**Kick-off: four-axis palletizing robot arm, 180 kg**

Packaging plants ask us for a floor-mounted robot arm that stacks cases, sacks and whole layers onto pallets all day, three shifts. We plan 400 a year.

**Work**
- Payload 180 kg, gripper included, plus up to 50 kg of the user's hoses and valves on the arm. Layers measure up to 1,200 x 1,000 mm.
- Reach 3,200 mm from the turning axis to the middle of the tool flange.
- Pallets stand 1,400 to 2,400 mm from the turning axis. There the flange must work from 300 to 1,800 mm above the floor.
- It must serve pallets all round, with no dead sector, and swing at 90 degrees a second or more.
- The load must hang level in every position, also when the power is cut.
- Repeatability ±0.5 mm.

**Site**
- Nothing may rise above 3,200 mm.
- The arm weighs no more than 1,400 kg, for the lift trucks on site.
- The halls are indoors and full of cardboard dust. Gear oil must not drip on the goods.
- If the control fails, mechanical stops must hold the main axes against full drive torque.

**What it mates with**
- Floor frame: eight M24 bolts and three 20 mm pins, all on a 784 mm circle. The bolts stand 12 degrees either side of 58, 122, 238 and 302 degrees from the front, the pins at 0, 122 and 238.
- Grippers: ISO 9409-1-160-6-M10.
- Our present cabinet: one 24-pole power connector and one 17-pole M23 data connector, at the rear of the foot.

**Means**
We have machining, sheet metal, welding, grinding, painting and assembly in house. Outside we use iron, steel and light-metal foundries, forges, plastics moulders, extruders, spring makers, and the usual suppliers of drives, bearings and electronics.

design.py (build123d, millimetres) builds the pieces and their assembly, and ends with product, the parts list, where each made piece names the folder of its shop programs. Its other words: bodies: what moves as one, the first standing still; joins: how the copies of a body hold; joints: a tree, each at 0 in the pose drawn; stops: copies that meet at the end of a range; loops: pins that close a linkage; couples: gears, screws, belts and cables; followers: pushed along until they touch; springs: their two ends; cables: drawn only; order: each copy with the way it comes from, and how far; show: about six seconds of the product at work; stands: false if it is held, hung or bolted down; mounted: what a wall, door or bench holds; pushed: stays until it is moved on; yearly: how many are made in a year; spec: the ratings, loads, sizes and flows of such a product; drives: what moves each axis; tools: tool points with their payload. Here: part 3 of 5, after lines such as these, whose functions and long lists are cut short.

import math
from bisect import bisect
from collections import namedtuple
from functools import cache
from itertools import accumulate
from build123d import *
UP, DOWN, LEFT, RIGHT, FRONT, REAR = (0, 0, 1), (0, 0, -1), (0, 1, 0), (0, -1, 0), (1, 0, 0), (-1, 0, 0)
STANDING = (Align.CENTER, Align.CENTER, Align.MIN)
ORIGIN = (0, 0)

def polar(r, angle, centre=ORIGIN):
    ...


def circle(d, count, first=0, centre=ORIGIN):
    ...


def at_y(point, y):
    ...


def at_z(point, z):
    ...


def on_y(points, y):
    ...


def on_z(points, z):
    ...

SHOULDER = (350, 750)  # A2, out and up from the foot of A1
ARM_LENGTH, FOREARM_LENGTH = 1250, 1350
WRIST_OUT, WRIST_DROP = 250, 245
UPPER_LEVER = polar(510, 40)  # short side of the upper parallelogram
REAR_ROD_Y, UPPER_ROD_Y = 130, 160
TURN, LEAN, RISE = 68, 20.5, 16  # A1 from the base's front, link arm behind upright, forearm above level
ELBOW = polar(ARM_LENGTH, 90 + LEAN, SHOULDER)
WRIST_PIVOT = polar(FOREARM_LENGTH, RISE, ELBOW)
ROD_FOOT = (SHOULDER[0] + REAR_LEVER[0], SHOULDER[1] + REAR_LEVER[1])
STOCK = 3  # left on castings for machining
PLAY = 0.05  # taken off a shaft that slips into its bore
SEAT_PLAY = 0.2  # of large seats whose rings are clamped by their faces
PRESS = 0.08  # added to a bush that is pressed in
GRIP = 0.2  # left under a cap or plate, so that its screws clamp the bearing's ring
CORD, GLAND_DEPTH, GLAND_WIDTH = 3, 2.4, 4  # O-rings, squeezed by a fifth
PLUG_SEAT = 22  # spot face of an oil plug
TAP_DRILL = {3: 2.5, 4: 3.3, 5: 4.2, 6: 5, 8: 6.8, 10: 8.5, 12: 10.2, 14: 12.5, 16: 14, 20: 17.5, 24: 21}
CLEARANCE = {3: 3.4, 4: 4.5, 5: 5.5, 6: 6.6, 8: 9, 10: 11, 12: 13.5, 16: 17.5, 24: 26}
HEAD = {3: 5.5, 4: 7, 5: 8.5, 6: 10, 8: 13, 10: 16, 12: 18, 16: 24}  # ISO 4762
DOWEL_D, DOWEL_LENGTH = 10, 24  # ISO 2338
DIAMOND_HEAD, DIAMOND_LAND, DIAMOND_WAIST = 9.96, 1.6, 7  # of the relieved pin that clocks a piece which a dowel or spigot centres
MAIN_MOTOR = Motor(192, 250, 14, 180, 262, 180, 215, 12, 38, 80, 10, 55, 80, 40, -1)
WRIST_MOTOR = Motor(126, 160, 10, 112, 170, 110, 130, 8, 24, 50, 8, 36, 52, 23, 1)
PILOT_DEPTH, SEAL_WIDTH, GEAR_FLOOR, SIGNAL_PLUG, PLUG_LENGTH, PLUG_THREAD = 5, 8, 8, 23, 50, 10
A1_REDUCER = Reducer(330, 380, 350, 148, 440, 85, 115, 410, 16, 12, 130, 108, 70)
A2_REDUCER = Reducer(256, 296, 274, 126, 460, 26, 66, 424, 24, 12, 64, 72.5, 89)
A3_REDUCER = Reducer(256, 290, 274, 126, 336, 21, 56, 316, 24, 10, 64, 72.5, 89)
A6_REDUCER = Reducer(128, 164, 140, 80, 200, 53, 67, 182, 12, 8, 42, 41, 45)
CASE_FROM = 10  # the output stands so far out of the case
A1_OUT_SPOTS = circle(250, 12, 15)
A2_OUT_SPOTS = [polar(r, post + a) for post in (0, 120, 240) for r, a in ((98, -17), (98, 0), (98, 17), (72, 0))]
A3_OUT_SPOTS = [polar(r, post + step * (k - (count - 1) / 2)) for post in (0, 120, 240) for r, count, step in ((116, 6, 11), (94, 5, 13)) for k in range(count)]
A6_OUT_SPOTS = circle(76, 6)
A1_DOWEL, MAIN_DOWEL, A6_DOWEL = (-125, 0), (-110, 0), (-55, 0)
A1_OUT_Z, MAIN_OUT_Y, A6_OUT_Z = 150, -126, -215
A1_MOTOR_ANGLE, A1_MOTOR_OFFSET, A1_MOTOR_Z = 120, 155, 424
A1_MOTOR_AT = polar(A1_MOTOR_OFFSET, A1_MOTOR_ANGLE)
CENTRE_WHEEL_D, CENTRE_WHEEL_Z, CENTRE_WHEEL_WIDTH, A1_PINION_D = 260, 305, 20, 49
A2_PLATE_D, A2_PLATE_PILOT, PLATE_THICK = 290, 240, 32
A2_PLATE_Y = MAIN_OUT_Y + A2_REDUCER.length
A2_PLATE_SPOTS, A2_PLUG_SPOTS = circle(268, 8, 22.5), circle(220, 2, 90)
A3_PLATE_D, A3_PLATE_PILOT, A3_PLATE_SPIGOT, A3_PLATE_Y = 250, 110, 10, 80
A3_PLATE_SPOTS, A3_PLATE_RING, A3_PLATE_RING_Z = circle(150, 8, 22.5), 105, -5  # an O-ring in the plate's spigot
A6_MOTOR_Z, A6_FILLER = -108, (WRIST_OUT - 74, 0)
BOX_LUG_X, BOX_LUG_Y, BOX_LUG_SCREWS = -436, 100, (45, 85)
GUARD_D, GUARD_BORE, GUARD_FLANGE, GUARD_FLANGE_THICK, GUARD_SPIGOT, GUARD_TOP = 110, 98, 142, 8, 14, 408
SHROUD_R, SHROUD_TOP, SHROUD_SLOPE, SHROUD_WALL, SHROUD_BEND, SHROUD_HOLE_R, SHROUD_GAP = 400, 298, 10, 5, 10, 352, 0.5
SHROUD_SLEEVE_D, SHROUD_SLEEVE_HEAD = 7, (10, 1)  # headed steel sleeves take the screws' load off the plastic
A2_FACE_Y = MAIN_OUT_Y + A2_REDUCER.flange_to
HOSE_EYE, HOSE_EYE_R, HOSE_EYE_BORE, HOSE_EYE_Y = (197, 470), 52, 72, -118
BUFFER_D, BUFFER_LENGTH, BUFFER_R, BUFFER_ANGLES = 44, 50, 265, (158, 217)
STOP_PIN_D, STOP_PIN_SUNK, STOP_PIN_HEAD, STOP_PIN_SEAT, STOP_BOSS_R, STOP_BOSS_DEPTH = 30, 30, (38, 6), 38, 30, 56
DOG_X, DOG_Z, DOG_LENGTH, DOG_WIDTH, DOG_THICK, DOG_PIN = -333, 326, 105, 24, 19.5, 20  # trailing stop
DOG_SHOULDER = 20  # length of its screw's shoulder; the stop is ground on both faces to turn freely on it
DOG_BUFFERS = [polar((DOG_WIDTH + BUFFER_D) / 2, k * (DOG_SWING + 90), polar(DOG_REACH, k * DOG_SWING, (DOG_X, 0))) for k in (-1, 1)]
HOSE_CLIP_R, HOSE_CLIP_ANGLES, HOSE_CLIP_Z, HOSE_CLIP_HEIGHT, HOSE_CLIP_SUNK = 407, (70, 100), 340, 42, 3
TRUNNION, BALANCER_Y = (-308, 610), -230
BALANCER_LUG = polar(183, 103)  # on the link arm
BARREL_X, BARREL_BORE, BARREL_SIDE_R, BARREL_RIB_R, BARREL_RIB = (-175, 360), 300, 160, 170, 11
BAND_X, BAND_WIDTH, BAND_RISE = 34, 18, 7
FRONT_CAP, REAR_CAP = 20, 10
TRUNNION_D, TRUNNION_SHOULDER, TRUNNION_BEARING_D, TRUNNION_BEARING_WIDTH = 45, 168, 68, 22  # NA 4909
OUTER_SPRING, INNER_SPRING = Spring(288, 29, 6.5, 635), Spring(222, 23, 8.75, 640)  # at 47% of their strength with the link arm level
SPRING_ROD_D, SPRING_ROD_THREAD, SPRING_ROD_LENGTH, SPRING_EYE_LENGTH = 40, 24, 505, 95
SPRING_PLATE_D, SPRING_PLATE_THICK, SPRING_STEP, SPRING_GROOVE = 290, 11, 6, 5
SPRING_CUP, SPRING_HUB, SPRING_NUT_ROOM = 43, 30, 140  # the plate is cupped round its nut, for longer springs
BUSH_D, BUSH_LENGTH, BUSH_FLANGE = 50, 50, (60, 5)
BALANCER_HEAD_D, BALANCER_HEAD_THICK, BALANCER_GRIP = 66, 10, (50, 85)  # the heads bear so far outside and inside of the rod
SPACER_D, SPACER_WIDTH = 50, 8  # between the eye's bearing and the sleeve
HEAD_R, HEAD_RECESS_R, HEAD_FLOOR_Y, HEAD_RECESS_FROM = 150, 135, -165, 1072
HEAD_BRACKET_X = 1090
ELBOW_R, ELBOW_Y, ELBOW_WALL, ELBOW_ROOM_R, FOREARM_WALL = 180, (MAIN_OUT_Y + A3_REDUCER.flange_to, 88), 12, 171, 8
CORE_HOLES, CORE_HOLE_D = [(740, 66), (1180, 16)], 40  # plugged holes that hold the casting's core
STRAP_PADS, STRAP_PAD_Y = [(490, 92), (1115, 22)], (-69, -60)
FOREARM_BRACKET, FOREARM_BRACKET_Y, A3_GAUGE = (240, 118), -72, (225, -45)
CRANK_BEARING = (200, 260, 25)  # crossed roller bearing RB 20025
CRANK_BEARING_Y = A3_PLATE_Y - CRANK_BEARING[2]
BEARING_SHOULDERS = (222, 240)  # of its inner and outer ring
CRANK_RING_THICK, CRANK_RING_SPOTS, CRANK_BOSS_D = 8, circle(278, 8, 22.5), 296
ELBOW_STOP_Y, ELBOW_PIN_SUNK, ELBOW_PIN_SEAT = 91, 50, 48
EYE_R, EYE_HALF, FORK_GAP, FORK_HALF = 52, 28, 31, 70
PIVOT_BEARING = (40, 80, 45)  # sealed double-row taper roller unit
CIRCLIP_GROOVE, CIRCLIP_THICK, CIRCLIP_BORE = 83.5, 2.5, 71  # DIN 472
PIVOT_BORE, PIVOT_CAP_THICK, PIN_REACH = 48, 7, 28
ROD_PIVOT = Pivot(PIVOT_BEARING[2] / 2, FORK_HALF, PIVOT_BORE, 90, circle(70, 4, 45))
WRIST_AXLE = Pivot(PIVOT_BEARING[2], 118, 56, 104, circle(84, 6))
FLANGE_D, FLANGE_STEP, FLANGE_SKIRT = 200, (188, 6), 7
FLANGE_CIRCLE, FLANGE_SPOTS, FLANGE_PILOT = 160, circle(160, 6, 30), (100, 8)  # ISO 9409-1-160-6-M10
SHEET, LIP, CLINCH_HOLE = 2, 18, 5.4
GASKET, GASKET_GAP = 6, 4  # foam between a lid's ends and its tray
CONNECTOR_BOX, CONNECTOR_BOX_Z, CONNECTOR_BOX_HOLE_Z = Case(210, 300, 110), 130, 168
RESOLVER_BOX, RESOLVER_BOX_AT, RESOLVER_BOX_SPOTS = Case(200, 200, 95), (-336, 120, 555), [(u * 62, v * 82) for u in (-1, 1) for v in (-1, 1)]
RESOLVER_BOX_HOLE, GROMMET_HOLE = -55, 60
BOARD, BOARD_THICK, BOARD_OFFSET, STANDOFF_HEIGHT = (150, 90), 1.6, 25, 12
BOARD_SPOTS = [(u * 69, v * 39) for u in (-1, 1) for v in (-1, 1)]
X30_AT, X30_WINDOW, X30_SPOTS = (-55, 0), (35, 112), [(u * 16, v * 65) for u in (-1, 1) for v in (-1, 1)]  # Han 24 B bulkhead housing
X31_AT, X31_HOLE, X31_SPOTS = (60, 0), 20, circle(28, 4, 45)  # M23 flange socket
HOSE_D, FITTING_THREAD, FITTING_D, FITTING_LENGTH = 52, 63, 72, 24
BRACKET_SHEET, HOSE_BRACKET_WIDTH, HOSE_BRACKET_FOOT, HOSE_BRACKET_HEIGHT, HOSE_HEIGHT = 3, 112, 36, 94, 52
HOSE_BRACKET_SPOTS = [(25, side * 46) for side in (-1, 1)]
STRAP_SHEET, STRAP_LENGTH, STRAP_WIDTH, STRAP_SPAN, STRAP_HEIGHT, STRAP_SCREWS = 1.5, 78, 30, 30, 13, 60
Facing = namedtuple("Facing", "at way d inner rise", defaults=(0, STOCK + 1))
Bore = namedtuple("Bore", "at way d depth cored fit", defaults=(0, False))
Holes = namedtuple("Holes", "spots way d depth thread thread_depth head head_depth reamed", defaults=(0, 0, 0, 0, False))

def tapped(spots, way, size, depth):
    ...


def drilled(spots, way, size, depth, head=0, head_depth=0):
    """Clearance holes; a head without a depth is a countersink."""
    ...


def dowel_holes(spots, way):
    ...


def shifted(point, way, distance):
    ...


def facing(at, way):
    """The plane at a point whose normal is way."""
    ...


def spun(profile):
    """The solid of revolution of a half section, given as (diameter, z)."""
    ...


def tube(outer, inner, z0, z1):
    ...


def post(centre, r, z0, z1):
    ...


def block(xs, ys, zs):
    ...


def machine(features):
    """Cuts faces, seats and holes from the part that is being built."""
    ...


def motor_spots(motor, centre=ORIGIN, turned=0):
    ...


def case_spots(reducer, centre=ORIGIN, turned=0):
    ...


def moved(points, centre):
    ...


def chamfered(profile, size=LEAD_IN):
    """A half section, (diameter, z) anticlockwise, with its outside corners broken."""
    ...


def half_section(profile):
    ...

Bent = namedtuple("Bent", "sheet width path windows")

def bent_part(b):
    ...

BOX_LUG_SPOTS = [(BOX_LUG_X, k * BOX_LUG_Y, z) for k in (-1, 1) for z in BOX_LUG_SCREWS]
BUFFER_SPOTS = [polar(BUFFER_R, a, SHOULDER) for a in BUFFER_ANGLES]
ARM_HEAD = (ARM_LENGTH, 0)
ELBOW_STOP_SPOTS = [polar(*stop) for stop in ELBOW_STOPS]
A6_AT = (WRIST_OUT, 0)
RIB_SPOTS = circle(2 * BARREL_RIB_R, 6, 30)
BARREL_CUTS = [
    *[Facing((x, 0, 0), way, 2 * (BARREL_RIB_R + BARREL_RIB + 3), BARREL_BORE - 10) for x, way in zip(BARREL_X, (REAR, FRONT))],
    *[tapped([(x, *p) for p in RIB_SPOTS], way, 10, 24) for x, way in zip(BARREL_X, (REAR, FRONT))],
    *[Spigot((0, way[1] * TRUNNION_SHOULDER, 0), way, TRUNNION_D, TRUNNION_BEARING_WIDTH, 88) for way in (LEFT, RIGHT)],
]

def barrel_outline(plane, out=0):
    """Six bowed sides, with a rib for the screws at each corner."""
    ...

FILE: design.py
@cache
def barrel_casting():
    with BuildPart() as barrel:
        extrude(barrel_outline(Plane.YZ.offset(BARREL_X[0] - STOCK)), amount=BARREL_X[1] - BARREL_X[0] + 2 * STOCK)
        extrude(barrel_outline(Plane.YZ.offset(BAND_X), BAND_RISE), amount=BAND_WIDTH / 2, both=True)
        shoulder, tip = TRUNNION_SHOULDER + 2, TRUNNION_SHOULDER + TRUNNION_BEARING_WIDTH + STOCK
        add([facing((0, 0, 0), way) * spun([(0, 140), (130, 140), (56, shoulder - 4), (54, shoulder), (TRUNNION_D + 6, shoulder), (TRUNNION_D + 5, tip), (0, tip)]) for way in (LEFT, RIGHT)])
        with BuildSketch(Plane.YZ):
            Circle(BARREL_BORE / 2)
        extrude(amount=BARREL_X[1] + 10, both=True, mode=Mode.SUBTRACT)
    return barrel.part


@cache
def make_barrel():
    with BuildPart() as barrel:
        add(barrel_casting())
        machine(BARREL_CUTS)
    return barrel.part


# ================================================================ turned pieces, as half sections (diameter, z)
def motor_plate_section(back):
    m, through = MAIN_MOTOR, MAIN_MOTOR.sleeve + 7
    pilot, seal = PLATE_THICK - PILOT_DEPTH, PLATE_THICK - PILOT_DEPTH - SEAL_WIDTH - 1
    return chamfered([(through, back[0][1]), *back, (back[-1][0], PLATE_THICK), (m.pilot, PLATE_THICK), (m.pilot, pilot), (m.seal, pilot), (m.seal, seal), (through, seal)])


def journal(p, gap=0):
    """From the shoulder that bears on the bearing's inner ring to the rim of the head."""
    return [(p.bore - PLAY, p.ring), (p.bore - PLAY, p.cheek + gap), (p.cap, p.cheek + gap)]


def pin_section(p):
    seat, tip, top = PIVOT_BEARING[0], -p.ring - PIN_REACH, p.cheek + PIVOT_CAP_THICK
    return chamfered([(0, tip), (seat - PLAY, tip), (seat - PLAY, -p.ring - 2), (seat, -p.ring), (seat, p.ring), *journal(p), (p.cap, top), (0, top)], 0.8)


def cap_section(p):
    seat, floor, top = PIVOT_BEARING[0], p.ring + PIN_REACH + 3, p.cheek + PIVOT_CAP_THICK
    return chamfered([(0, floor), (seat, floor), (seat, p.ring), *journal(p, GRIP), (p.cap, top), (0, top)], 0.8)


def balancer_pin_section():
    ring, seat, grip, bore = ROD_PIVOT.ring, PIVOT_BEARING[0], BALANCER_GRIP[0], CLEARANCE[12]
    tip, top = -FORK_GAP - PIN_REACH, grip + BALANCER_HEAD_THICK
    return chamfered([(bore, tip), (seat - PLAY, tip), (seat - PLAY, -ring - 2), (seat, -ring), (seat, ring), (PIVOT_BORE - PLAY, ring), (PIVOT_BORE - PLAY, grip + GRIP), (BALANCER_HEAD_D, grip + GRIP), (BALANCER_HEAD_D, top), (HEAD[12] + 2, top), (HEAD[12] + 2, grip + 2), (bore, grip + 2)], 0.8)


def balancer_sleeve_section():
    ring, seat, grip = ROD_PIVOT.ring + SPACER_WIDTH, PIVOT_BEARING[0], BALANCER_GRIP[1]
    floor, top = ring + PIN_REACH + 3, grip + BALANCER_HEAD_THICK
    return chamfered([(0, floor), (seat, floor), (seat, ring), (PIVOT_BORE + PRESS, ring), (PIVOT_BORE + PRESS, grip), (BALANCER_HEAD_D, grip), (BALANCER_HEAD_D, top), (0, top)], 0.8)


def stop_pin_section(sunk, seat):
    bore, shank, top = CLEARANCE[8], STOP_PIN_D - PLAY, BUFFER_LENGTH + STOP_PIN_HEAD[1]
    return chamfered([(bore, -sunk), (shank, -sunk), (shank, BUFFER_LENGTH), (STOP_PIN_HEAD[0], BUFFER_LENGTH), (STOP_PIN_HEAD[0], top), (HEAD[8] + 2, top), (HEAD[8] + 2, seat), (bore, seat)], 0.8)


GUARD_FOOT = A1_OUT_Z - GUARD_FLANGE_THICK
GUARD_STEPS = [(GUARD_FLANGE - SEAT_PLAY, GUARD_FOOT, A1_OUT_Z - GRIP), (A1_REDUCER.hollow - SEAT_PLAY, A1_OUT_Z - GRIP, A1_OUT_Z + GUARD_SPIGOT), (GUARD_D, A1_OUT_Z + GUARD_SPIGOT, GUARD_TOP)]
GUARD_SECTION = chamfered([(GUARD_BORE, GUARD_FOOT), *[(d, z) for d, *ends in GUARD_STEPS for z in ends], (GUARD_BORE, GUARD_TOP)])
STOP_PIN_SECTION, ELBOW_PIN_SECTION = stop_pin_section(STOP_PIN_SUNK, STOP_PIN_SEAT), stop_pin_section(ELBOW_PIN_SUNK, ELBOW_PIN_SEAT)
SPACER_SECTION = chamfered([(PIVOT_BEARING[0] + SEAT_PLAY, 0), (SPACER_D, 0), (SPACER_D, SPACER_WIDTH), (PIVOT_BEARING[0] + SEAT_PLAY, SPACER_WIDTH)], 0.5)
A2_PLATE_SECTION = motor_plate_section([(A2_PLATE_PILOT - PLAY, -4), (A2_PLATE_PILOT - PLAY, 0), (A2_PLATE_D, 0)])
A3_PLATE_SECTION = motor_plate_section([(A3_PLATE_PILOT - PLAY, -A3_PLATE_SPIGOT), (A3_PLATE_PILOT - PLAY, 0), (BEARING_SHOULDERS[0], 0), (BEARING_SHOULDERS[0], 7), (A3_PLATE_D, 7)])
FLANGE_THICK = WRIST_DROP + A6_OUT_Z
FLANGE_SECTION = chamfered([(30, FLANGE_PILOT[1]), FLANGE_PILOT, (FLANGE_PILOT[0], 0), (FLANGE_STEP[0], 0), FLANGE_STEP, (FLANGE_D, FLANGE_STEP[1]), (FLANGE_D, FLANGE_THICK + FLANGE_SKIRT), (A6_REDUCER.out, FLANGE_THICK + FLANGE_SKIRT), (A6_REDUCER.out, FLANGE_THICK), (30, FLANGE_THICK)])
INNER_SEAT, OUTER_SEAT = -SPRING_CUP, -SPRING_CUP - SPRING_STEP
SPRING_PLATE_BACK = OUTER_SEAT - SPRING_PLATE_THICK
SPRING_GUIDES = [s.outer - 2 * s.wire - 2 for s in (OUTER_SPRING, INNER_SPRING)]
SPRING_PLATE_CUTS = [
    Facing((0, 0, -SPRING_HUB), DOWN, 70),
    Facing((0, 0, 0), UP, SPRING_GUIDES[1] + 6),
    Holes([(0, 0, -SPRING_HUB)], DOWN, SPRING_ROD_THREAD + 1, SPRING_HUB + STOCK + 1),
]
SPRING_ROD_ENDS, THREAD_RELIEF = (-SPRING_HUB - 26, SPRING_ROD_LENGTH + 32), (19.5, 6)
SPRING_ROD_SECTION = chamfered([(0, SPRING_ROD_ENDS[0]), (SPRING_ROD_THREAD, SPRING_ROD_ENDS[0]), (SPRING_ROD_THREAD, 0), (SPRING_ROD_D, 0), (SPRING_ROD_D, SPRING_ROD_LENGTH), (SPRING_ROD_THREAD, SPRING_ROD_LENGTH), (SPRING_ROD_THREAD, SPRING_ROD_ENDS[1]), (0, SPRING_ROD_ENDS[1])], 2)
SPRING_ROD_RELIEFS = [-THREAD_RELIEF[1], SPRING_ROD_LENGTH]
PLATE_MOTOR_HOLES = Holes(on_z(motor_spots(MAIN_MOTOR), PLATE_THICK), UP, TAP_DRILL[12], 22, 12, 19)
A2_PLATE_HOLES = [PLATE_MOTOR_HOLES, drilled(on_z(A2_PLATE_SPOTS, PLATE_THICK), UP, 8, PLATE_THICK), Holes(on_z(A2_PLUG_SPOTS, PLATE_THICK), UP, TAP_DRILL[14], PLATE_THICK + 5, 14, 16)]
A3_PLATE_HOLES = [PLATE_MOTOR_HOLES, drilled(on_z(A3_PLATE_SPOTS, PLATE_THICK - PILOT_DEPTH), UP, 10, PLATE_THICK - PILOT_DEPTH, HEAD[10] + 2, 11)]
FLANGE_HOLES = [
    tapped(on_z(FLANGE_SPOTS, 0), DOWN, 10, 18),
    dowel_holes([(FLANGE_CIRCLE / 2, 0, 0)], DOWN),
    drilled(on_z(A6_OUT_SPOTS, FLANGE_PILOT[1]), DOWN, 10, FLANGE_THICK - FLANGE_PILOT[1], HEAD[10] + 2, 11),
    dowel_holes([at_z(A6_DOWEL, FLANGE_THICK)], UP),
]
SLEEVE_HOLES = [Holes([(0, 0, BALANCER_GRIP[1] + BALANCER_HEAD_THICK)], UP, TAP_DRILL[12], 38, 12, 34)]


def cap_holes(p):
    return [drilled(on_z(p.spots, p.cheek + PIVOT_CAP_THICK), UP, 6, PIVOT_CAP_THICK, 13.45)]  # for ISO 10642


def turned(profile, holes=()):
    with BuildPart() as part:
        revolve(half_section(profile), axis=Axis.Z)
        if holes:
            machine(holes)
    return part.part


@cache
def make_guard_tube():
    return turned(GUARD_SECTION)


@cache
def make_a2_motor_plate():
    return turned(A2_PLATE_SECTION, A2_PLATE_HOLES)


@cache
def make_a3_motor_plate():
    with BuildPart() as plate:
        add(turned(A3_PLATE_SECTION, A3_PLATE_HOLES))
        add(tube(A3_PLATE_PILOT, A3_PLATE_RING, A3_PLATE_RING_Z - GLAND_WIDTH / 2, A3_PLATE_RING_Z + GLAND_WIDTH / 2), mode=Mode.SUBTRACT)
    return plate.part


@cache
def make_tool_flange():
    return turned(FLANGE_SECTION, FLANGE_HOLES)


@cache
def make_pivot_pin():
    return turned(pin_section(ROD_PIVOT), cap_holes(ROD_PIVOT))

@cache
def make_pivot_cap():
    return turned(cap_section(ROD_PIVOT), cap_holes(ROD_PIVOT))


@cache
def make_wrist_pin():
    return turned(pin_section(WRIST_AXLE), cap_holes(WRIST_AXLE))


@cache
def make_wrist_cap():
    return turned(cap_section(WRIST_AXLE), cap_holes(WRIST_AXLE))


@cache
def make_balancer_pin():
    return turned(balancer_pin_section())


@cache
def make_balancer_sleeve():
    return turned(balancer_sleeve_section(), SLEEVE_HOLES)


@cache
def make_balancer_spacer():
    return turned(SPACER_SECTION)


@cache
def make_stop_pin():
    return turned(STOP_PIN_SECTION)


@cache
def make_elbow_stop_pin():
    return turned(ELBOW_PIN_SECTION)


@cache
def spring_plate_casting():
    (outer, inner), floor = SPRING_GUIDES, -SPRING_HUB - STOCK
    back = [(0, floor), (SPRING_NUT_ROOM - 2, floor), (SPRING_NUT_ROOM, SPRING_PLATE_BACK), (SPRING_PLATE_D, SPRING_PLATE_BACK)]
    front = [(SPRING_PLATE_D - 1, OUTER_SEAT), (outer, OUTER_SEAT), (outer - 1, INNER_SEAT), (inner, INNER_SEAT), (inner - 4, STOCK), (0, STOCK)]
    with BuildPart() as plate:
        with BuildSketch(Plane.XZ) as section:
            with BuildLine():
                Polyline([(d / 2, z) for d, z in back + front], close=True)
            make_face()
            fillet([v for v in section.vertices() if v.X > 1 and v.Y > SPRING_PLATE_BACK + 1], 2)
        revolve(axis=Axis.Z)
    return plate.part


@cache
def make_spring_plate():
    with BuildPart() as plate:
        add(spring_plate_casting())
        machine(SPRING_PLATE_CUTS)
    return plate.part


@cache
def make_spring_rod():
    with BuildPart() as rod:
        revolve(half_section(SPRING_ROD_SECTION), axis=Axis.Z)
        add([tube(SPRING_ROD_D, THREAD_RELIEF[0], z, z + THREAD_RELIEF[1]) for z in SPRING_ROD_RELIEFS], mode=Mode.SUBTRACT)
    return rod.part


def pin_place(lean):
    """The counterbalance's pin in the side view."""
    return polar(math.hypot(*BALANCER_LUG), 90 + lean + math.degrees(math.atan2(BALANCER_LUG[1], BALANCER_LUG[0])), SHOULDER)


BALANCER_PIN = pin_place(LEAN)
BALANCER_SPAN = math.dist(TRUNNION, BALANCER_PIN)
SPRING_PLATE_X = BALANCER_SPAN - SPRING_EYE_LENGTH - SPRING_ROD_LENGTH
SPRING_FRONT_X = BARREL_X[1] + SPRING_GROOVE
OUTER_FITTED, INNER_FITTED = (SPRING_FRONT_X - SPRING_PLATE_X - seat for seat in (OUTER_SEAT, INNER_SEAT))


def make_outer_spring():
    return turned([(OUTER_SPRING.outer - k * 2 * OUTER_SPRING.wire, z) for k, z in ((1, 0), (0, 0), (0, OUTER_FITTED), (1, OUTER_FITTED))])


def make_inner_spring():
    return turned([(INNER_SPRING.outer - k * 2 * INNER_SPRING.wire, z) for k, z in ((1, 0), (0, 0), (0, INNER_FITTED), (1, INNER_FITTED))])


# ================================================================ plates and sheet metal
FRONT_CAP_CUTS = [
    Facing((0, 0, SPRING_GROOVE), DOWN, OUTER_SPRING.outer + 2, SPRING_GUIDES[1], SPRING_GROOVE),
    Bore((0, 0, 0), DOWN, BUSH_D, FRONT_CAP + 0.5, BUSH_D - 4, True),
    Holes(on_z(RIB_SPOTS, 0), DOWN, CLEARANCE[10], FRONT_CAP + 0.5),
]
VENT_D = 12
DOG_HUB_R = 22
DOG_CUTS = [Holes([(0, 0, DOG_THICK)], UP, DOG_PIN, DOG_THICK + 0.5, reamed=True)]


@cache
def make_front_cap():
    with BuildPart() as cap:
        extrude(barrel_outline(Plane.XY, 1), amount=FRONT_CAP)
        machine(FRONT_CAP_CUTS)
    return cap.part


@cache
def make_rear_cap():
    with BuildPart() as cap:
        with BuildSketch():
            add(barrel_outline(Plane.XY, 1))
            Circle(VENT_D / 2, mode=Mode.SUBTRACT)
            with Locations(RIB_SPOTS):
                Circle(CLEARANCE[10] / 2, mode=Mode.SUBTRACT)
        extrude(amount=REAR_CAP)
    return cap.part


@cache
def make_crank_ring():
    with BuildPart() as ring:
        with BuildSketch():
            Circle(CRANK_BOSS_D / 2 + 3)
            Circle(BEARING_SHOULDERS[1] / 2, mode=Mode.SUBTRACT)
            with Locations(CRANK_RING_SPOTS):
                Circle(CLEARANCE[6] / 2, mode=Mode.SUBTRACT)
        extrude(amount=CRANK_RING_THICK)
    return ring.part


def dog_outline():
    with BuildSketch() as outline:
        Circle(DOG_HUB_R)
        SlotCenterPoint((DOG_LENGTH / 2 - DOG_WIDTH / 4, 0), (DOG_LENGTH - DOG_WIDTH / 2, 0), DOG_WIDTH)
    return outline.sketch


@cache
def make_trailing_stop():
    with BuildPart() as dog:
        extrude(dog_outline(), amount=DOG_THICK)
        machine(DOG_CUTS)
    return dog.part


def lid_spots(c):
    return [(u * (c.span / 2 - 12), v * (c.width / 2 - 35), c.depth) for u in (-1, 1) for v in (-1, 1)]


def tray(c, windows):
    """The back of a box, two walls and their lips."""
    wall, top = c.span / 2 - SHEET / 2, c.depth - SHEET / 2
    path = [(LIP - wall, top), (-wall, top), (-wall, SHEET / 2), (wall, SHEET / 2), (wall, top), (wall - LIP, top)]
    return Bent(SHEET, c.width, path, [*[(p, UP, CLINCH_HOLE) for p in lid_spots(c)], *windows])


def lid(c, windows=()):
    """The front of a box and its two ends; it lies across the tray."""
    wall, top = c.width / 2 + GASKET_GAP + SHEET / 2, c.depth + SHEET / 2
    screws = [((y, x, z + SHEET), UP, CLEARANCE[4]) for x, y, z in lid_spots(c)]
    return Bent(SHEET, c.span, [(-wall, 0), (-wall, top), (wall, top), (wall, 0)], [*screws, *windows])


SOCKET_Z = CONNECTOR_BOX.depth + SHEET
CONNECTOR_HOLE = (CONNECTOR_BOX_HOLE_Z - CONNECTOR_BOX_Z, 0)
EARTH_AT, EARTH_WASHER, EARTH_LUG = (20, 80, SHEET), 0.8, 1
BOARD_AT = (0, -BOARD_OFFSET)
RESOLVER_FITTING_AT = (RESOLVER_BOX.span / 2, -RESOLVER_BOX_HOLE, RESOLVER_BOX.depth / 2)
FITTING_HOLE, STANDOFF_HOLE = FITTING_THREAD + 0.5, 4.2
CONNECTOR_TRAY = tray(CONNECTOR_BOX, [(at_z(CONNECTOR_HOLE, SHEET), UP, GROMMET_HOLE), *[((z - CONNECTOR_BOX_Z, y, SHEET), UP, CLEARANCE[8]) for _, y, z in BOX_LUG_SPOTS], (EARTH_AT, UP, CLINCH_HOLE)])
CONNECTOR_LID = lid(CONNECTOR_BOX, [(at_z(X30_AT, SOCKET_Z), UP, *X30_WINDOW), (at_z(X31_AT, SOCKET_Z), UP, X31_HOLE), *[(p, UP, CLINCH_HOLE) for p in on_z(moved(X30_SPOTS, X30_AT), SOCKET_Z)], *[(p, UP, CLEARANCE[3]) for p in on_z(moved(X31_SPOTS, X31_AT), SOCKET_Z)]])
RESOLVER_TRAY = tray(RESOLVER_BOX, [((0, -RESOLVER_BOX_HOLE, SHEET), UP, GROMMET_HOLE), (RESOLVER_FITTING_AT, FRONT, FITTING_HOLE), *[(p, UP, CLEARANCE[6]) for p in on_z(RESOLVER_BOX_SPOTS, SHEET)], *[(p, UP, STANDOFF_HOLE) for p in on_z(moved(BOARD_SPOTS, BOARD_AT), SHEET)]])
RESOLVER_LID = lid(RESOLVER_BOX)
HOSE_BRACKET = Bent(BRACKET_SHEET, HOSE_BRACKET_WIDTH, [(HOSE_BRACKET_FOOT, BRACKET_SHEET / 2), (BRACKET_SHEET / 2, BRACKET_SHEET / 2), (BRACKET_SHEET / 2, HOSE_BRACKET_HEIGHT)], [((0, 0, HOSE_HEIGHT), REAR, FITTING_HOLE), *[(p, UP, CLEARANCE[6]) for p in on_z(HOSE_BRACKET_SPOTS, BRACKET_SHEET)]])
STRAP_HALF = [(STRAP_LENGTH / 2, STRAP_SHEET / 2), (STRAP_SPAN / 2, STRAP_SHEET / 2), (STRAP_SPAN / 2, STRAP_HEIGHT + STRAP_SHEET / 2)]
STRAP = Bent(STRAP_SHEET, STRAP_WIDTH, [(-x, z) for x, z in STRAP_HALF] + STRAP_HALF[::-1], [((k * STRAP_SCREWS / 2, 0, STRAP_SHEET), UP, CLEARANCE[5]) for k in (-1, 1)])


def make_connector_box():
    return bent_part(CONNECTOR_TRAY)


def make_connector_lid():
    return bent_part(CONNECTOR_LID)


def make_resolver_box():
    return bent_part(RESOLVER_TRAY)


def make_resolver_lid():
    return bent_part(RESOLVER_LID)


def gasket(c):
    with BuildPart() as pad:
        with BuildSketch():
            Rectangle(c.span, c.depth)
        extrude(amount=GASKET)
    return pad.part


def make_connector_gasket():
    return gasket(CONNECTOR_BOX)


def make_resolver_gasket():
    return gasket(RESOLVER_BOX)


def make_hose_bracket():
    return bent_part(HOSE_BRACKET)


def make_cable_strap():
    return bent_part(STRAP)


def make_resolver_board():
    with BuildPart() as board:
        with BuildSketch():
            Rectangle(*BOARD)
            with Locations(BOARD_SPOTS):
                Circle(1.6, mode=Mode.SUBTRACT)
        extrude(amount=BOARD_THICK)
    return board.part


# ================================================================ bought: reducers, z from the output face toward the motor
Layers = namedtuple("Layers", "flange bearing disc rear hold spur spur_top journal crank")


def layers(r):
    flange, bearing, thick = round(0.24 * r.length), round(0.16 * r.length), round(0.11 * r.length)
    rear = flange + bearing + 2 * thick + 2
    hold = rear + bearing + 2
    return Layers(flange, bearing, thick, rear, hold, hold + 3, hold + 3 + round(0.1 * r.length), round(r.bore - 2.4 * bearing), round(0.1 * r.out))


def crank_spots(r):
    return circle(2 * r.crank_r, 3, 60)


def carrier_posts(r, z, gap=0):
    """Three posts join the carrier's two flanges through the windows of the discs."""
    inner, outer = r.hollow / 2 + 14 - gap, layers(r).journal / 2 - 3 + gap
    with BuildSketch(Plane.XY.offset(z)) as posts:
        for a in (0, 120, 240):
            with BuildLine():
                for radius in (inner, outer):
                    CenterArc(ORIGIN, radius, a - 26 - gap, 52 + 2 * gap)
                for k in (-1, 1):
                    Line(polar(inner, a + k * (26 + gap)), polar(outer, a + k * (26 + gap)))
            make_face()
    return posts.sketch


def o_ring_z(r):
    return r.flange_to + (ELBOW_WALL + 8 if r is A3_REDUCER else 7)


def face_gland(bore, z):
    """The groove for an O-ring of this bore, from z upward."""
    return tube(bore + CORD + GLAND_WIDTH, bore + CORD - GLAND_WIDTH, z, z + GLAND_DEPTH)


A6_PLUG_R, A6_PLUG_Z, A2_PLATE_RING = 112, 38, A2_PLATE_PILOT + 6
# drain ports of the cases: a point of the spot face, and its normal
DRAINS = {A1_REDUCER: ((1 - A1_REDUCER.body / 2, 0, 26), REAR), A3_REDUCER: ((0, A3_REDUCER.flange / 2 - 1, 38), LEFT), A6_REDUCER: ((1 - A6_PLUG_R, 0, A6_PLUG_Z), REAR)}
# O-rings of the outputs, bore and height: A1's seals the guard tube, A2's lies round the screws, A3's round the filler
OUTPUT_RINGS = {A1_REDUCER: (A1_REDUCER.hollow - 1, GUARD_SPIGOT / 2), A2_REDUCER: (229, GLAND_DEPTH / 2), A3_REDUCER: (31, GLAND_DEPTH / 2)}


@cache
def reducer_case(r):
    n, spigot = layers(r), r.body - PLAY
    with BuildPart() as case:
        pins = [(r.bore, n.rear), (r.bore - 10, n.rear), (r.bore - 10, n.flange + n.bearing), (r.bore, n.flange + n.bearing)]
        add(spun(chamfered([(r.bore, CASE_FROM), (r.body, CASE_FROM), (r.body, r.flange_from), (r.flange, r.flange_from), (r.flange, r.flange_to), (spigot, r.flange_to), (spigot, r.length), (r.bore, r.length), *pins])))
        holes = [drilled(on_z(case_spots(r), r.flange_from), DOWN, r.screw, r.flange_to - r.flange_from, *((HEAD[12] + 2, 13) if r is A2_REDUCER else ()))]
        if r is A2_REDUCER:  # takes the motor plate, with an O-ring in its end face
            add(tube(r.bore + 4, A2_PLATE_PILOT, n.hold + 2, r.length))
            add(face_gland(A2_PLATE_RING, r.length - GLAND_DEPTH), mode=Mode.SUBTRACT)
            holes.append(tapped(on_z(A2_PLATE_SPOTS, r.length), UP, 8, 15))
        else:
            add(tube(r.body, r.body - 2 * GLAND_DEPTH, o_ring_z(r) - GLAND_WIDTH / 2, o_ring_z(r) + GLAND_WIDTH / 2), mode=Mode.SUBTRACT)
            at, way = DRAINS[r]
            holes.append(Holes([shifted(at, way, 1)], way, 14, 15, head=PLUG_SEAT, head_depth=1))
        if r is A6_REDUCER:  # a collar round the output, with ways for the key and a boss for the oil plug
            add(spun(chamfered([(r.body - 2, CASE_FROM), (r.flange, CASE_FROM), (r.flange, 40), (r.body - 2, 40)])))
            add(facing((0, 0, A6_PLUG_Z), REAR) * tube(24, 0, r.body / 2 - 4, A6_PLUG_R))
            holes.append(Holes(on_z(case_spots(r), CASE_FROM), DOWN, HEAD[8] + 1, 31))
        machine(holes)
    return case.part


OUTPUT_THREADS = {A1_REDUCER: (A1_OUT_SPOTS, 16, 28, A1_DOWEL), A3_REDUCER: (A3_OUT_SPOTS, 12, 23, MAIN_DOWEL), A6_REDUCER: (A6_OUT_SPOTS, 10, 16, A6_DOWEL)}


@cache
def reducer_carrier(r):
    n = layers(r)
    with BuildPart() as carrier:
        hollow = {A1_REDUCER: r.hollow, A3_REDUCER: 20}.get(r, 0)
        add(spun(chamfered([(hollow, 0), (r.out - PLAY, 0), (r.out - PLAY, n.flange - PLAY), (n.journal - PLAY, n.flange - PLAY), (n.journal - PLAY, n.flange + n.bearing), (hollow, n.flange + n.bearing)])))
        extrude(carrier_posts(r, n.flange + n.bearing), amount=n.rear - n.flange - n.bearing)
        add(spun([(r.hollow, n.rear), (n.journal - PLAY, n.rear), (n.journal - PLAY, n.hold - 2 + PLAY), (n.journal + 10, n.hold - 2 + PLAY), (n.journal + 10, n.hold), (r.hollow, n.hold)]))
        add([post(p, n.crank / 2, n.flange + 2, n.hold) for p in crank_spots(r)], mode=Mode.SUBTRACT)
        if r in OUTPUT_RINGS:
            bore, z = OUTPUT_RINGS[r]
            add(tube(r.hollow + 2 * GLAND_DEPTH, 0, z - GLAND_WIDTH / 2, z + GLAND_WIDTH / 2) if r is A1_REDUCER else face_gland(bore, 0), mode=Mode.SUBTRACT)
        if r in OUTPUT_THREADS:
            spots, size, depth, dowel = OUTPUT_THREADS[r]
            machine([Holes(on_z(spots, 0), DOWN, size, depth), dowel_holes([at_z(dowel, 0)], DOWN)])
        else:
            machine([drilled(on_z(A2_OUT_SPOTS, n.hold), UP, 16, n.hold)])
    return carrier.part


@cache
def reducer_disc(r):
    n = layers(r)
    with BuildPart() as wheel:
        add(tube(r.bore - 11, r.hollow + 16, 0.6, n.disc - 0.6))
        extrude(carrier_posts(r, 0, 1), amount=n.disc, mode=Mode.SUBTRACT)
        add([post(p, n.crank / 2, 0, n.disc) for p in crank_spots(r)], mode=Mode.SUBTRACT)
    return wheel.part


@cache
def reducer_crank(r):
    n = layers(r)
    return spun([(0, n.flange + 2), (n.crank, n.flange + 2), (n.crank, n.spur), (r.spur, n.spur), (r.spur, n.spur_top), (0, n.spur_top)])


def discs(r, place):
    n = layers(r)
    return [place * Pos(0, 0, n.flange + n.bearing + 1 + k * n.disc) * reducer_disc(r) for k in (0, 1)]


def cranks(r, place):
    return [place * Pos(*p) * reducer_crank(r) for p in crank_spots(r)]


def main_bearings(r, place):
    n = layers(r)
    bearing = ring_bearing(n.journal, r.bore, n.bearing)
    return [place * Pos(0, 0, z) * bearing for z in (n.flange, n.rear)]


def output_seal(r):
    return Pos(0, 0, CASE_FROM + 1) * lip_seal(r.out, r.bore, 6)


def output_ring(r):
    bore, z = OUTPUT_RINGS[r]
    return Pos(0, 0, z) * o_ring(bore)


def centre_gear():
    """A1: the motor's pinion turns its wheel, and its small gear turns the three cranks."""
    r, n, wheel = A1_REDUCER, layers(A1_REDUCER), CENTRE_WHEEL_Z - A1_OUT_Z
    small, bore, journal = 2 * r.crank_r - r.spur - 1, GUARD_D + 4, r.hollow - PLAY
    return spun([(bore, n.rear - 6), (r.hollow + 12, n.rear - 6), (r.hollow + 12, n.rear - PLAY), (journal, n.rear - PLAY), (journal, n.hold + PLAY), (small, n.hold + PLAY), (small, n.spur_top), (journal, n.spur_top), (journal, wheel), (CENTRE_WHEEL_D, wheel), (CENTRE_WHEEL_D, wheel + CENTRE_WHEEL_WIDTH), (bore, wheel + CENTRE_WHEEL_WIDTH)])


def shaft_key(m):
    return block((m.shaft / 2 - 4, m.shaft / 2 + 3), (-m.key / 2, m.key / 2), (5 - m.shaft_length, -PILOT_DEPTH - 4))


def shaft_thread(m):
    return tapped([(0, 0, -m.shaft_length)], DOWN, 8, 20)


def input_gear(m, pinion=None, reach=None, width=None):
    """Keyed on the motor's shaft and held by a draw screw; its teeth are cut in the sleeve, or in a pinion so far from the motor's flange."""
    end, bore = -m.shaft_length - GEAR_FLOOR, m.shaft + PLAY
    nose = [(0, -reach), (pinion, -reach), (pinion, width - reach), (m.shaft, width - reach), (m.shaft, end)] if pinion else [(0, end)]
    with BuildPart() as gear:
        add(spun(chamfered([*nose, (m.sleeve, end), (m.sleeve, -PILOT_DEPTH), (bore, -PILOT_DEPTH), (bore, -m.shaft_length), (0, -m.shaft_length)])))
        tip = -reach if pinion else end
        machine([drilled([(0, 0, tip)], DOWN, 8, -m.shaft_length - tip, *((HEAD[8] + 2, end - tip) if pinion else ()))])
        add([shaft_key(m), Pos(0, 0, 10) * shaft_key(m)], mode=Mode.SUBTRACT)
    return gear.part


# ================================================================ bought: servo motors, z from the flange toward the rear
MotorRooms = namedtuple("MotorRooms", "journal bearing width stator_d bore shield brake_d brake_end resolver_d")


def rooms(m):
    return MotorRooms(m.shaft + 2, round(2.1 * m.shaft), round(0.07 * m.length), m.body - 22, round(0.56 * m.body), round(0.6 * m.length), m.body - 40, round(0.86 * m.length), round(0.4 * m.body))


def sockets(m):
    """For power and brake, and for the resolver: the thread's size, and the middle of the face that the plug is screwed against."""
    z = round(0.7 * m.length) + (m.plug + 4) * (m.plug_way > 0)
    return [(d, (m.body / 2 + d / 2 + 6, k * (d / 2 + 6), z)) for d, k in ((m.plug, -1), (SIGNAL_PLUG, 1))]


@cache
def motor_housing(m):
    n = rooms(m)
    rear_seat = n.shield + n.width
    with BuildPart() as housing:
        with BuildSketch():
            Rectangle(m.square, m.square)
            Circle(m.corner / 2, mode=Mode.INTERSECT)
            with Locations(motor_spots(m)):
                Circle(CLEARANCE[m.screw] / 2, mode=Mode.SUBTRACT)
        extrude(amount=m.flange)
        add(tube(m.pilot - PLAY, 0, 1 - PILOT_DEPTH, 0))
        for z0, z1, across in ((m.flange, n.shield, m.body - 6), (n.shield, n.brake_end + 8, m.body)):
            with BuildSketch(Plane.XY.offset(z0)):
                RegularPolygon(across / 2, 8, major_radius=False, rotation=22.5)
            extrude(amount=z1 - z0)
        chamfer(housing.faces().sort_by(Axis.Z)[-1].edges(), 5)
        add(spun(chamfered([(0, n.brake_end), (0.72 * m.body, n.brake_end), (0.72 * m.body, m.length), (0, m.length)], 6)))
        for d, (x, y, z) in sockets(m):
            add(block((m.body / 2 - 12, x + d / 2 + 2), (y - d / 2 - 2, y + d / 2 + 2), sorted((z, z - m.plug_way * (d + 4)))))
            add(post((x, y), d / 2, *sorted((z, z + m.plug_way * PLUG_THREAD))))
        add(spun([(0, -PILOT_DEPTH), (m.shaft + 1, -PILOT_DEPTH), (m.shaft + 1, 4), (n.bearing, 4), (n.bearing, 4 + n.width), (n.stator_d, 4 + n.width), (n.stator_d, n.shield), (n.bearing, n.shield), (n.bearing, rear_seat), (n.journal + 8, rear_seat), (n.journal + 8, rear_seat + 3), (n.brake_d, rear_seat + 3), (n.brake_d, n.brake_end), (n.resolver_d, n.brake_end), (n.resolver_d, m.length - 4), (0, m.length - 4)]), mode=Mode.SUBTRACT)
    return housing.part


@cache
def motor_stator(m):
    n = rooms(m)
    z0, z1, coil, gap = n.width + 20, n.shield - 16, n.stator_d - 12, n.bore + 6
    return spun([(gap, z0 - 12), (coil, z0 - 12), (coil, z0), (n.stator_d, z0), (n.stator_d, z1), (coil, z1), (coil, z1 + 12), (gap, z1 + 12), (gap, z1), (n.bore, z1), (n.bore, z0), (gap, z0)])


@cache
def motor_rotor(m):
    """Shaft and key, magnet drum, the brake's disc and the resolver's rotor."""
    n = rooms(m)
    journal, collar, front, rear, armature = n.journal - PLAY, n.journal + 6, 4 + n.width + PLAY, n.shield - PLAY, n.brake_end - 10
    steps = [(m.shaft, -m.shaft_length, 5), (journal, 5, front), (collar, front, n.width + 20), (n.bore - 2, n.width + 20, n.shield - 16), (collar, n.shield - 16, rear), (journal, rear, armature), (n.brake_d - 10, armature, armature + 6), (16, armature + 6, n.brake_end + 3), (n.resolver_d - 21, n.brake_end + 3, m.length - 8)]
    with BuildPart() as rotor:
        add(spun([(0, -m.shaft_length), *[(d, z) for d, *ends in steps for z in ends], (0, m.length - 8)]))
        add(shaft_key(m))
        machine([shaft_thread(m)])
    return rotor.part


@cache
def motor_brake(m):
    n = rooms(m)
    return tube(n.brake_d, n.journal + 8, n.shield + n.width + 3, n.brake_end - 10.3)


@cache
def motor_resolver(m):
    n = rooms(m)
    return tube(n.resolver_d, n.resolver_d - 20, n.brake_end + 3, m.length - 8)


def motor_bearings(m, place):
    n = rooms(m)
    return [place * Pos(0, 0, z) * ring_bearing(n.journal, n.bearing, n.width) for z in (4, n.shield)]


@cache
def plug(d):
    return spun([(d, 0), (d + 6, 0), (d + 6, 18), (d + 2, 20), (d + 2, PLUG_LENGTH - 14), (0.65 * d, PLUG_LENGTH - 8), (0.65 * d, PLUG_LENGTH), (0, PLUG_LENGTH), (0, PLUG_THREAD + 1), (d, PLUG_THREAD + 1)])


def plug_place(m, k):
    return facing(sockets(m)[k][1], (0, 0, m.plug_way)).location


# ================================================================ bought: bearings, seals and fittings
@cache
def ring_bearing(bore, outer, width):
    """A bearing drawn as one ring, with its seals sunk into both faces."""
    a, b = bore + (outer - bore) / 3, outer - (outer - bore) / 3
    return spun([(bore, 0), (a, 0), (a, 1), (b, 1), (b, 0), (outer, 0), (outer, width), (b, width), (b, width - 1), (a, width - 1), (a, width), (bore, width)])


@cache
def bearing_ring(size, outer):
    """The inner or outer ring of a bearing that takes thrust both ways, about its middle."""
    bore, outside, width = size
    race, half = (bore + outside) / 2 + outer * PLAY * 2, width / 2
    rim, waist = outside if outer else bore, race - (outside - bore) / 6
    edge = rim + (-1.2 if outer else 1.2)
    return spun([(rim, 0.6 - half), (edge, -half), (race, -half), (race, 2 - half), (waist, 0), (race, half - 2), (race, half), (edge, half), (rim, half - 0.6)])


def circlip():
    with BuildPart() as clip:
        with BuildSketch():
            Circle(CIRCLIP_GROOVE / 2)
            Circle(CIRCLIP_BORE / 2, mode=Mode.SUBTRACT)
            with Locations((0, CIRCLIP_GROOVE / 2)):
                Rectangle(18, 24, mode=Mode.SUBTRACT)
        extrude(amount=CIRCLIP_THICK)
    return clip.part


def lip_seal(shaft, outer, width):
    return spun([(outer, 0.5), (outer, width), (shaft + 3, width), (shaft - 0.4, 1.5), (shaft + 5, 0), (shaft + 6, width - 2), (outer - 5, width - 2), (outer - 5, 0), (outer - 1, 0)])


def o_ring(bore):
    return Solid.make_torus((bore + CORD) / 2, CORD / 2)


def stop_buffer():
    return spun(chamfered([(STOP_PIN_D, 0), (BUFFER_D, 0), (BUFFER_D, BUFFER_LENGTH), (STOP_PIN_D, BUFFER_LENGTH)]))


def clinch_nut():
    return spun([(4, -0.9), (CLINCH_HOLE, -0.9), (CLINCH_HOLE, 0), (7.9, 0), (7.9, 2), (4, 2)])


def ring_bolt():
    """DIN 580 M20."""
    with BuildPart() as bolt:
        add(spun([(0, -28), (20, -28), (20, 0), (38, 0), (36, 8), (24, 18), (0, 18)]))
        with Locations((0, 0, 41)):
            Torus(28, 8, rotation=(90, 0, 0))
    return bolt.part


def oil_plug():
    """DIN 908 M14 x 1.5."""
    with BuildPart() as screw_plug:
        add(spun([(0, -12), (14, -12), (14, 0), (19, 0), (19, 3), (0, 3)]))
        with BuildSketch(Plane.XY.offset(3)):
            RegularPolygon(3, 6, major_radius=False)
        extrude(amount=-5, mode=Mode.SUBTRACT)
    return screw_plug.part


def gauge_cartridge():
    """For mastering an axis; its pin and the notch that this feels on the next link are left out."""
    return spun([(0, -10), (10, -10), (10, 0), (16, 0), (16, 12), (13, 12), (13, 20), (0, 20)])


def shoulder_screw():
    """ISO 7379, shoulder 20, M16."""
    grip = DOG_SHOULDER
    with BuildPart() as screw_:
        add(spun([(0, -20), (16, -20), (16, 0), (DOG_PIN - PLAY, 0), (DOG_PIN - PLAY, grip), (30, grip), (30, grip + 14), (0, grip + 14)]))
        with BuildSketch(Plane.XY.offset(grip + 14)):
            RegularPolygon(5, 6, major_radius=False)
        extrude(amount=-8, mode=Mode.SUBTRACT)
    return screw_.part


def rod_bush():
    return spun([(SPRING_ROD_D + PLAY, BUSH_FLANGE[1] - BUSH_LENGTH), (BUSH_D + PRESS, BUSH_FLANGE[1] - BUSH_LENGTH), (BUSH_D + PRESS, 0), (BUSH_FLANGE[0], 0), BUSH_FLANGE, (SPRING_ROD_D + PLAY, BUSH_FLANGE[1])])


def conduit_fitting():
    return spun(chamfered([(HOSE_D + 1, -13), (FITTING_THREAD, -13), (FITTING_THREAD, 0), (FITTING_D, 0), (FITTING_D, FITTING_LENGTH - 6), (FITTING_D - 8, FITTING_LENGTH), (HOSE_D + 1, FITTING_LENGTH)]))


def hose_clip():
    with BuildPart() as clip:
        add(facing((0, 0, HOSE_CLIP_HEIGHT), LEFT) * tube(HOSE_D + 12, 0, -14, 14))
        Box(26, 26, 18, align=STANDING)
        add([facing((0, 0, HOSE_CLIP_HEIGHT), LEFT) * tube(HOSE_D + 1, 0, -14, 14), tube(8, 0, 0, 14.5)], mode=Mode.SUBTRACT)
    return clip.part


def grommet():
    """Its membrane, which the leads pierce, is left out."""
    return spun([(50, -3), (GROMMET_HOLE + 8, -3), (GROMMET_HOLE + 8, 0), (GROMMET_HOLE, 0), (GROMMET_HOLE, SHEET), (GROMMET_HOLE + 8, SHEET), (GROMMET_HOLE + 8, SHEET + 3), (50, SHEET + 3)])


def hose_sleeve():
    return spun([(HOSE_D + 4, -40), (HOSE_EYE_BORE + 0.6, -40), (HOSE_EYE_BORE + 0.6, 0), (HOSE_EYE_BORE + 6, 0), (HOSE_EYE_BORE + 4, 3), (HOSE_D + 12, 3), (HOSE_D + 4, -6)])


def blanking_plug():
    return spun([(CORE_HOLE_D - 6, -7), (CORE_HOLE_D + 0.4, -7), (CORE_HOLE_D + 0.4, 0), (0, 0), (0, -2), (CORE_HOLE_D - 6, -2)])


def earth_lug():
    with BuildPart() as lug:
        add([tube(8, 0, 0, EARTH_LUG), block((-12, 0), (-2.5, 2.5), (0, EARTH_LUG)), block((-20, -10), (-2.5, 2.5), (0, 5))])
        add(tube(4.3, 0, 0, EARTH_LUG), mode=Mode.SUBTRACT)
    return lug.part


def power_socket():
    with BuildPart() as socket:
        with BuildSketch():
            RectangleRounded(43, 140, 4)
            with Locations(X30_SPOTS):
                Circle(CLEARANCE[4] / 2, mode=Mode.SUBTRACT)
        extrude(amount=5)
        with BuildSketch():
            RectangleRounded(43, 120, 5)
        extrude(amount=29)
        add(block((-16, 16), (-54, 54), (-16, 0)))
        add(block((-17, 17), (-55, 55), (14, 29)), mode=Mode.SUBTRACT)
    return socket.part


def data_socket():
    with BuildPart() as socket:
        with BuildSketch():
            RectangleRounded(27, 27, 3)
            with Locations(X31_SPOTS):
                Circle(CLEARANCE[3] / 2, mode=Mode.SUBTRACT)
        extrude(amount=3)
        add(spun([(0, -14), (X31_HOLE - 1, -14), (X31_HOLE - 1, 3), (21, 3), (21, 12), (22, 12), (22, 22), (18, 22), (18, 8), (0, 8)]))
    return socket.part


def hex_nut(size=24, across=36, high=21.5):
    with BuildPart() as nut:
        with BuildSketch():
            RegularPolygon(across / 2, 6, major_radius=False)
            Circle(size / 2, mode=Mode.SUBTRACT)
        extrude(amount=high)
    return nut.part


@cache
def screw(standard):
    kind, size = standard.split()
    d, length = map(int, size[1:].split("x"))
    head = {
        "ISO4762": [(d, 0), (HEAD[d], 0), (HEAD[d], 0.9 * d), (HEAD[d] - 0.18 * d, d)],
        "ISO7380": [(d, 0), (1.9 * d, 0), (1.9 * d, 0.08 * d), (1.7 * d, 0.22 * d), (0.8 * d, 0.55 * d)],
        "ISO10642": [(d, -0.62 * d), (2.24 * d, 0)],
    }[kind]
    top = head[-1][1]
    with BuildPart() as bolt:
        add(spun([(0, -length), (d - 0.8, -length), (d, 0.4 - length), *head, (0, top)]))
        with BuildSketch(Plane.XY.offset(top)):
            RegularPolygon((0.4 if kind == "ISO4762" else 0.31) * d, 6, major_radius=False)
        extrude(amount=-(0.55 if kind == "ISO4762" else 0.35) * d, mode=Mode.SUBTRACT)
    return bolt.part


def dowel():
    return spun(chamfered([(0, 0), (DOWEL_D, 0), (DOWEL_D, DOWEL_LENGTH), (0, DOWEL_LENGTH)]))


def shroud_sleeve():
    head, thick = SHROUD_SLEEVE_HEAD
    return spun([(CLEARANCE[5], 0), (SHROUD_SLEEVE_D - 0.8, 0), (SHROUD_SLEEVE_D, 0.8), (SHROUD_SLEEVE_D, SHROUD_WALL), (head, SHROUD_WALL), (head, SHROUD_WALL + thick), (CLEARANCE[5], SHROUD_WALL + thick)])


def diamond_pin():
    """The shank is round; the head bears on two lands along y only, and lets its hole stand 0.12 off along x."""
    land, waist, r = DIAMOND_LAND / 2, DIAMOND_WAIST / 2, DIAMOND_HEAD / 2
    tip = math.sqrt(r**2 - land**2)
    with BuildPart() as pin:
        add(dowel())
        with BuildSketch(Plane.XY.offset(DOWEL_LENGTH / 2), mode=Mode.PRIVATE) as head:
            Polygon((waist, 0), (land, tip), (0, 2 * tip), (-land, tip), (-waist, 0), (-land, -tip), (0, -2 * tip), (land, -tip), align=None)
            Circle(r, mode=Mode.INTERSECT)
        with BuildSketch(Plane.XY.offset(DOWEL_LENGTH / 2)):
            Circle(DOWEL_D)
            add(head.sketch_local, mode=Mode.SUBTRACT)
        extrude(amount=DOWEL_LENGTH / 2, mode=Mode.SUBTRACT)
    return pin.part


# ================================================================ where everything stands
def link(centre, angle=0, y=0):
    return Pos(*at_y(centre, y)) * Rot(0, -angle, 0)


def stand(at, way=UP):
    return facing(at, way).location


def seats(place, spots, way):
    return [place * stand(p, way) for p in spots]


def point(place, at=(0, 0, 0)):
    return [round(v, 3) for v in (place * Pos(*at)).position]


def heading(place, way=UP):
    return [round(a - b, 6) for a, b in zip((place * Pos(*way)).position, place.position)]


WORLD = Location()
BASE = Rot(0, 0, -TURN)

ARM, FOREARM = link(SHOULDER, 90 + LEAN), link(ELBOW, RISE)
CRANK, WRIST = link(ELBOW), link(WRIST_PIVOT)
REAR_ROD = link(ROD_FOOT, 90 + LEAN, REAR_ROD_Y)
UPPER_ROD = link(moved([UPPER_LEVER], ELBOW)[0], RISE, UPPER_ROD_Y)
BARREL = link(TRUNNION, math.degrees(math.atan2(BALANCER_PIN[1] - TRUNNION[1], BALANCER_PIN[0] - TRUNNION[0])), BALANCER_Y)
SPRING_EYE = BARREL * Pos(BALANCER_SPAN, 0, 0)
SPRING_PLATE = BARREL * stand((SPRING_PLATE_X, 0, 0), FRONT)
FRONT_CAP_AT, REAR_CAP_AT = BARREL * stand((BARREL_X[1], 0, 0), FRONT), BARREL * stand((BARREL_X[0], 0, 0), REAR)
ROD_EYES = [UPPER_ROD, UPPER_ROD * Pos(FOREARM_LENGTH, 0, 0) * Rot(0, 180, 0)]
A1_CARRIER, A1_CASE = BASE * Pos(0, 0, A1_OUT_Z), Pos(0, 0, A1_OUT_Z) * Rot(0, 0, A1_MOTOR_ANGLE)
A2_CARRIER, A2_CASE = ARM * stand((0, MAIN_OUT_Y, 0), LEFT), stand(at_y(SHOULDER, MAIN_OUT_Y), LEFT)
A3_CARRIER, A3_CASE = ARM * stand(at_y(ARM_HEAD, MAIN_OUT_Y), LEFT), FOREARM * stand((0, MAIN_OUT_Y, 0), LEFT)
A6_CASE = A6_CARRIER = WRIST * Pos(*A6_AT, A6_OUT_Z)
A2_PLATE, A3_PLATE = stand(at_y(SHOULDER, A2_PLATE_Y), LEFT), FOREARM * stand((0, A3_PLATE_Y, 0), LEFT) * Rot(0, 0, 45)
MAIN_MOTORS = [Pos(*A1_MOTOR_AT, A1_MOTOR_Z) * Rot(0, 0, A1_MOTOR_ANGLE + 90), A2_PLATE * Pos(0, 0, PLATE_THICK) * Rot(0, 0, 180), A3_PLATE * Pos(0, 0, PLATE_THICK)]
A6_MOTOR = WRIST * Pos(*A6_AT, A6_MOTOR_Z)
MOTORS = [*[(place, MAIN_MOTOR) for place in MAIN_MOTORS], (A6_MOTOR, WRIST_MOTOR)]
FLANGE = WRIST * Pos(*A6_AT, -WRIST_DROP)
CRANK_BEARING_AT = CRANK * stand((0, CRANK_BEARING_Y + CRANK_BEARING[2] / 2, 0), LEFT)
CRANK_RING_AT = CRANK * stand((0, CRANK_BEARING_Y, 0), RIGHT)
# the rear rod's foot and head, and the upper rod at the crank and at the wrist
FORKS = [REAR_ROD, REAR_ROD * Pos(ARM_LENGTH, 0, 0), CRANK * Pos(*at_y(UPPER_LEVER, UPPER_ROD_Y)), WRIST * Pos(*at_y(UPPER_LEVER, UPPER_ROD_Y))]
PINS, CAPS = ([fork * stand((0, 0, 0), way) for fork in [*FORKS, WRIST]] for way in (LEFT, RIGHT))
BALANCER_PIN_AT, BALANCER_SLEEVE_AT = (stand(at_y(BALANCER_PIN, BALANCER_Y), way) for way in (RIGHT, LEFT))
PIVOT_BEARINGS = [*PINS[:4], BALANCER_SLEEVE_AT, *[PINS[4] * Pos(0, 0, k * PIVOT_BEARING[2] / 2) for k in (-1, 1)]]
TRUNNION_BEARING = (TRUNNION_D, TRUNNION_BEARING_D, TRUNNION_BEARING_WIDTH)
TRUNNION_BEARINGS = [BARREL * stand((0, k * (TRUNNION_SHOULDER + TRUNNION_BEARING_WIDTH / 2), 0), LEFT) for k in (1, -1)]
BUFFERS = [*seats(WORLD, on_z(DOG_BUFFERS, DOG_Z), DOWN), *seats(WORLD, on_y(BUFFER_SPOTS, A2_FACE_Y), RIGHT)]
ELBOW_BUFFERS = seats(CRANK, on_y(ELBOW_STOP_SPOTS, ELBOW_STOP_Y), RIGHT)
CONNECTOR_BOX_AT = BASE * Plane((BOX_LUG_X, 0, CONNECTOR_BOX_Z), x_dir=UP, z_dir=REAR).location
CONNECTOR_LID_AT = CONNECTOR_BOX_AT * Rot(0, 0, 90)
EARTH = CONNECTOR_BOX_AT * Pos(*EARTH_AT) * Rot(0, 0, 90)
X30, X31 = (CONNECTOR_LID_AT * Pos(*p, SOCKET_Z) for p in (X30_AT, X31_AT))
RESOLVER_BOX_PLACE = stand(RESOLVER_BOX_AT, REAR)
RESOLVER_LID_AT = RESOLVER_BOX_PLACE * Rot(0, 0, 90)
BOXES = [(CONNECTOR_BOX_AT, CONNECTOR_BOX), (RESOLVER_BOX_PLACE, RESOLVER_BOX)]
# under the lips of both trays, under the power socket, and behind the earth screw
CLINCH_NUTS = [*[seat for place, c in BOXES for seat in seats(place * Pos(0, 0, -SHEET), lid_spots(c), DOWN)], *seats(X30, on_z(X30_SPOTS, -SHEET), DOWN), EARTH * stand((0, 0, -SHEET), DOWN)]
BOARD_PLACE = RESOLVER_BOX_PLACE * Pos(*BOARD_AT, STANDOFF_HEIGHT)
HEAD_BRACKET = ARM * stand((HEAD_BRACKET_X, HEAD_FLOOR_Y, 0), RIGHT)
SIDE_BRACKET = FOREARM * stand(at_y(FOREARM_BRACKET, FOREARM_BRACKET_Y), RIGHT)
FITTINGS = [(RESOLVER_BOX_PLACE * stand(RESOLVER_FITTING_AT, FRONT), SHEET), (HEAD_BRACKET * stand((BRACKET_SHEET, 0, HOSE_HEIGHT), FRONT), BRACKET_SHEET), (SIDE_BRACKET * stand((0, 0, HOSE_HEIGHT), REAR), BRACKET_SHEET)]
STRAPS = [FOREARM * stand((x, y, z), RIGHT) * Rot(0, 0, 90) for (x, z), y in zip(STRAP_PADS, STRAP_PAD_Y)]
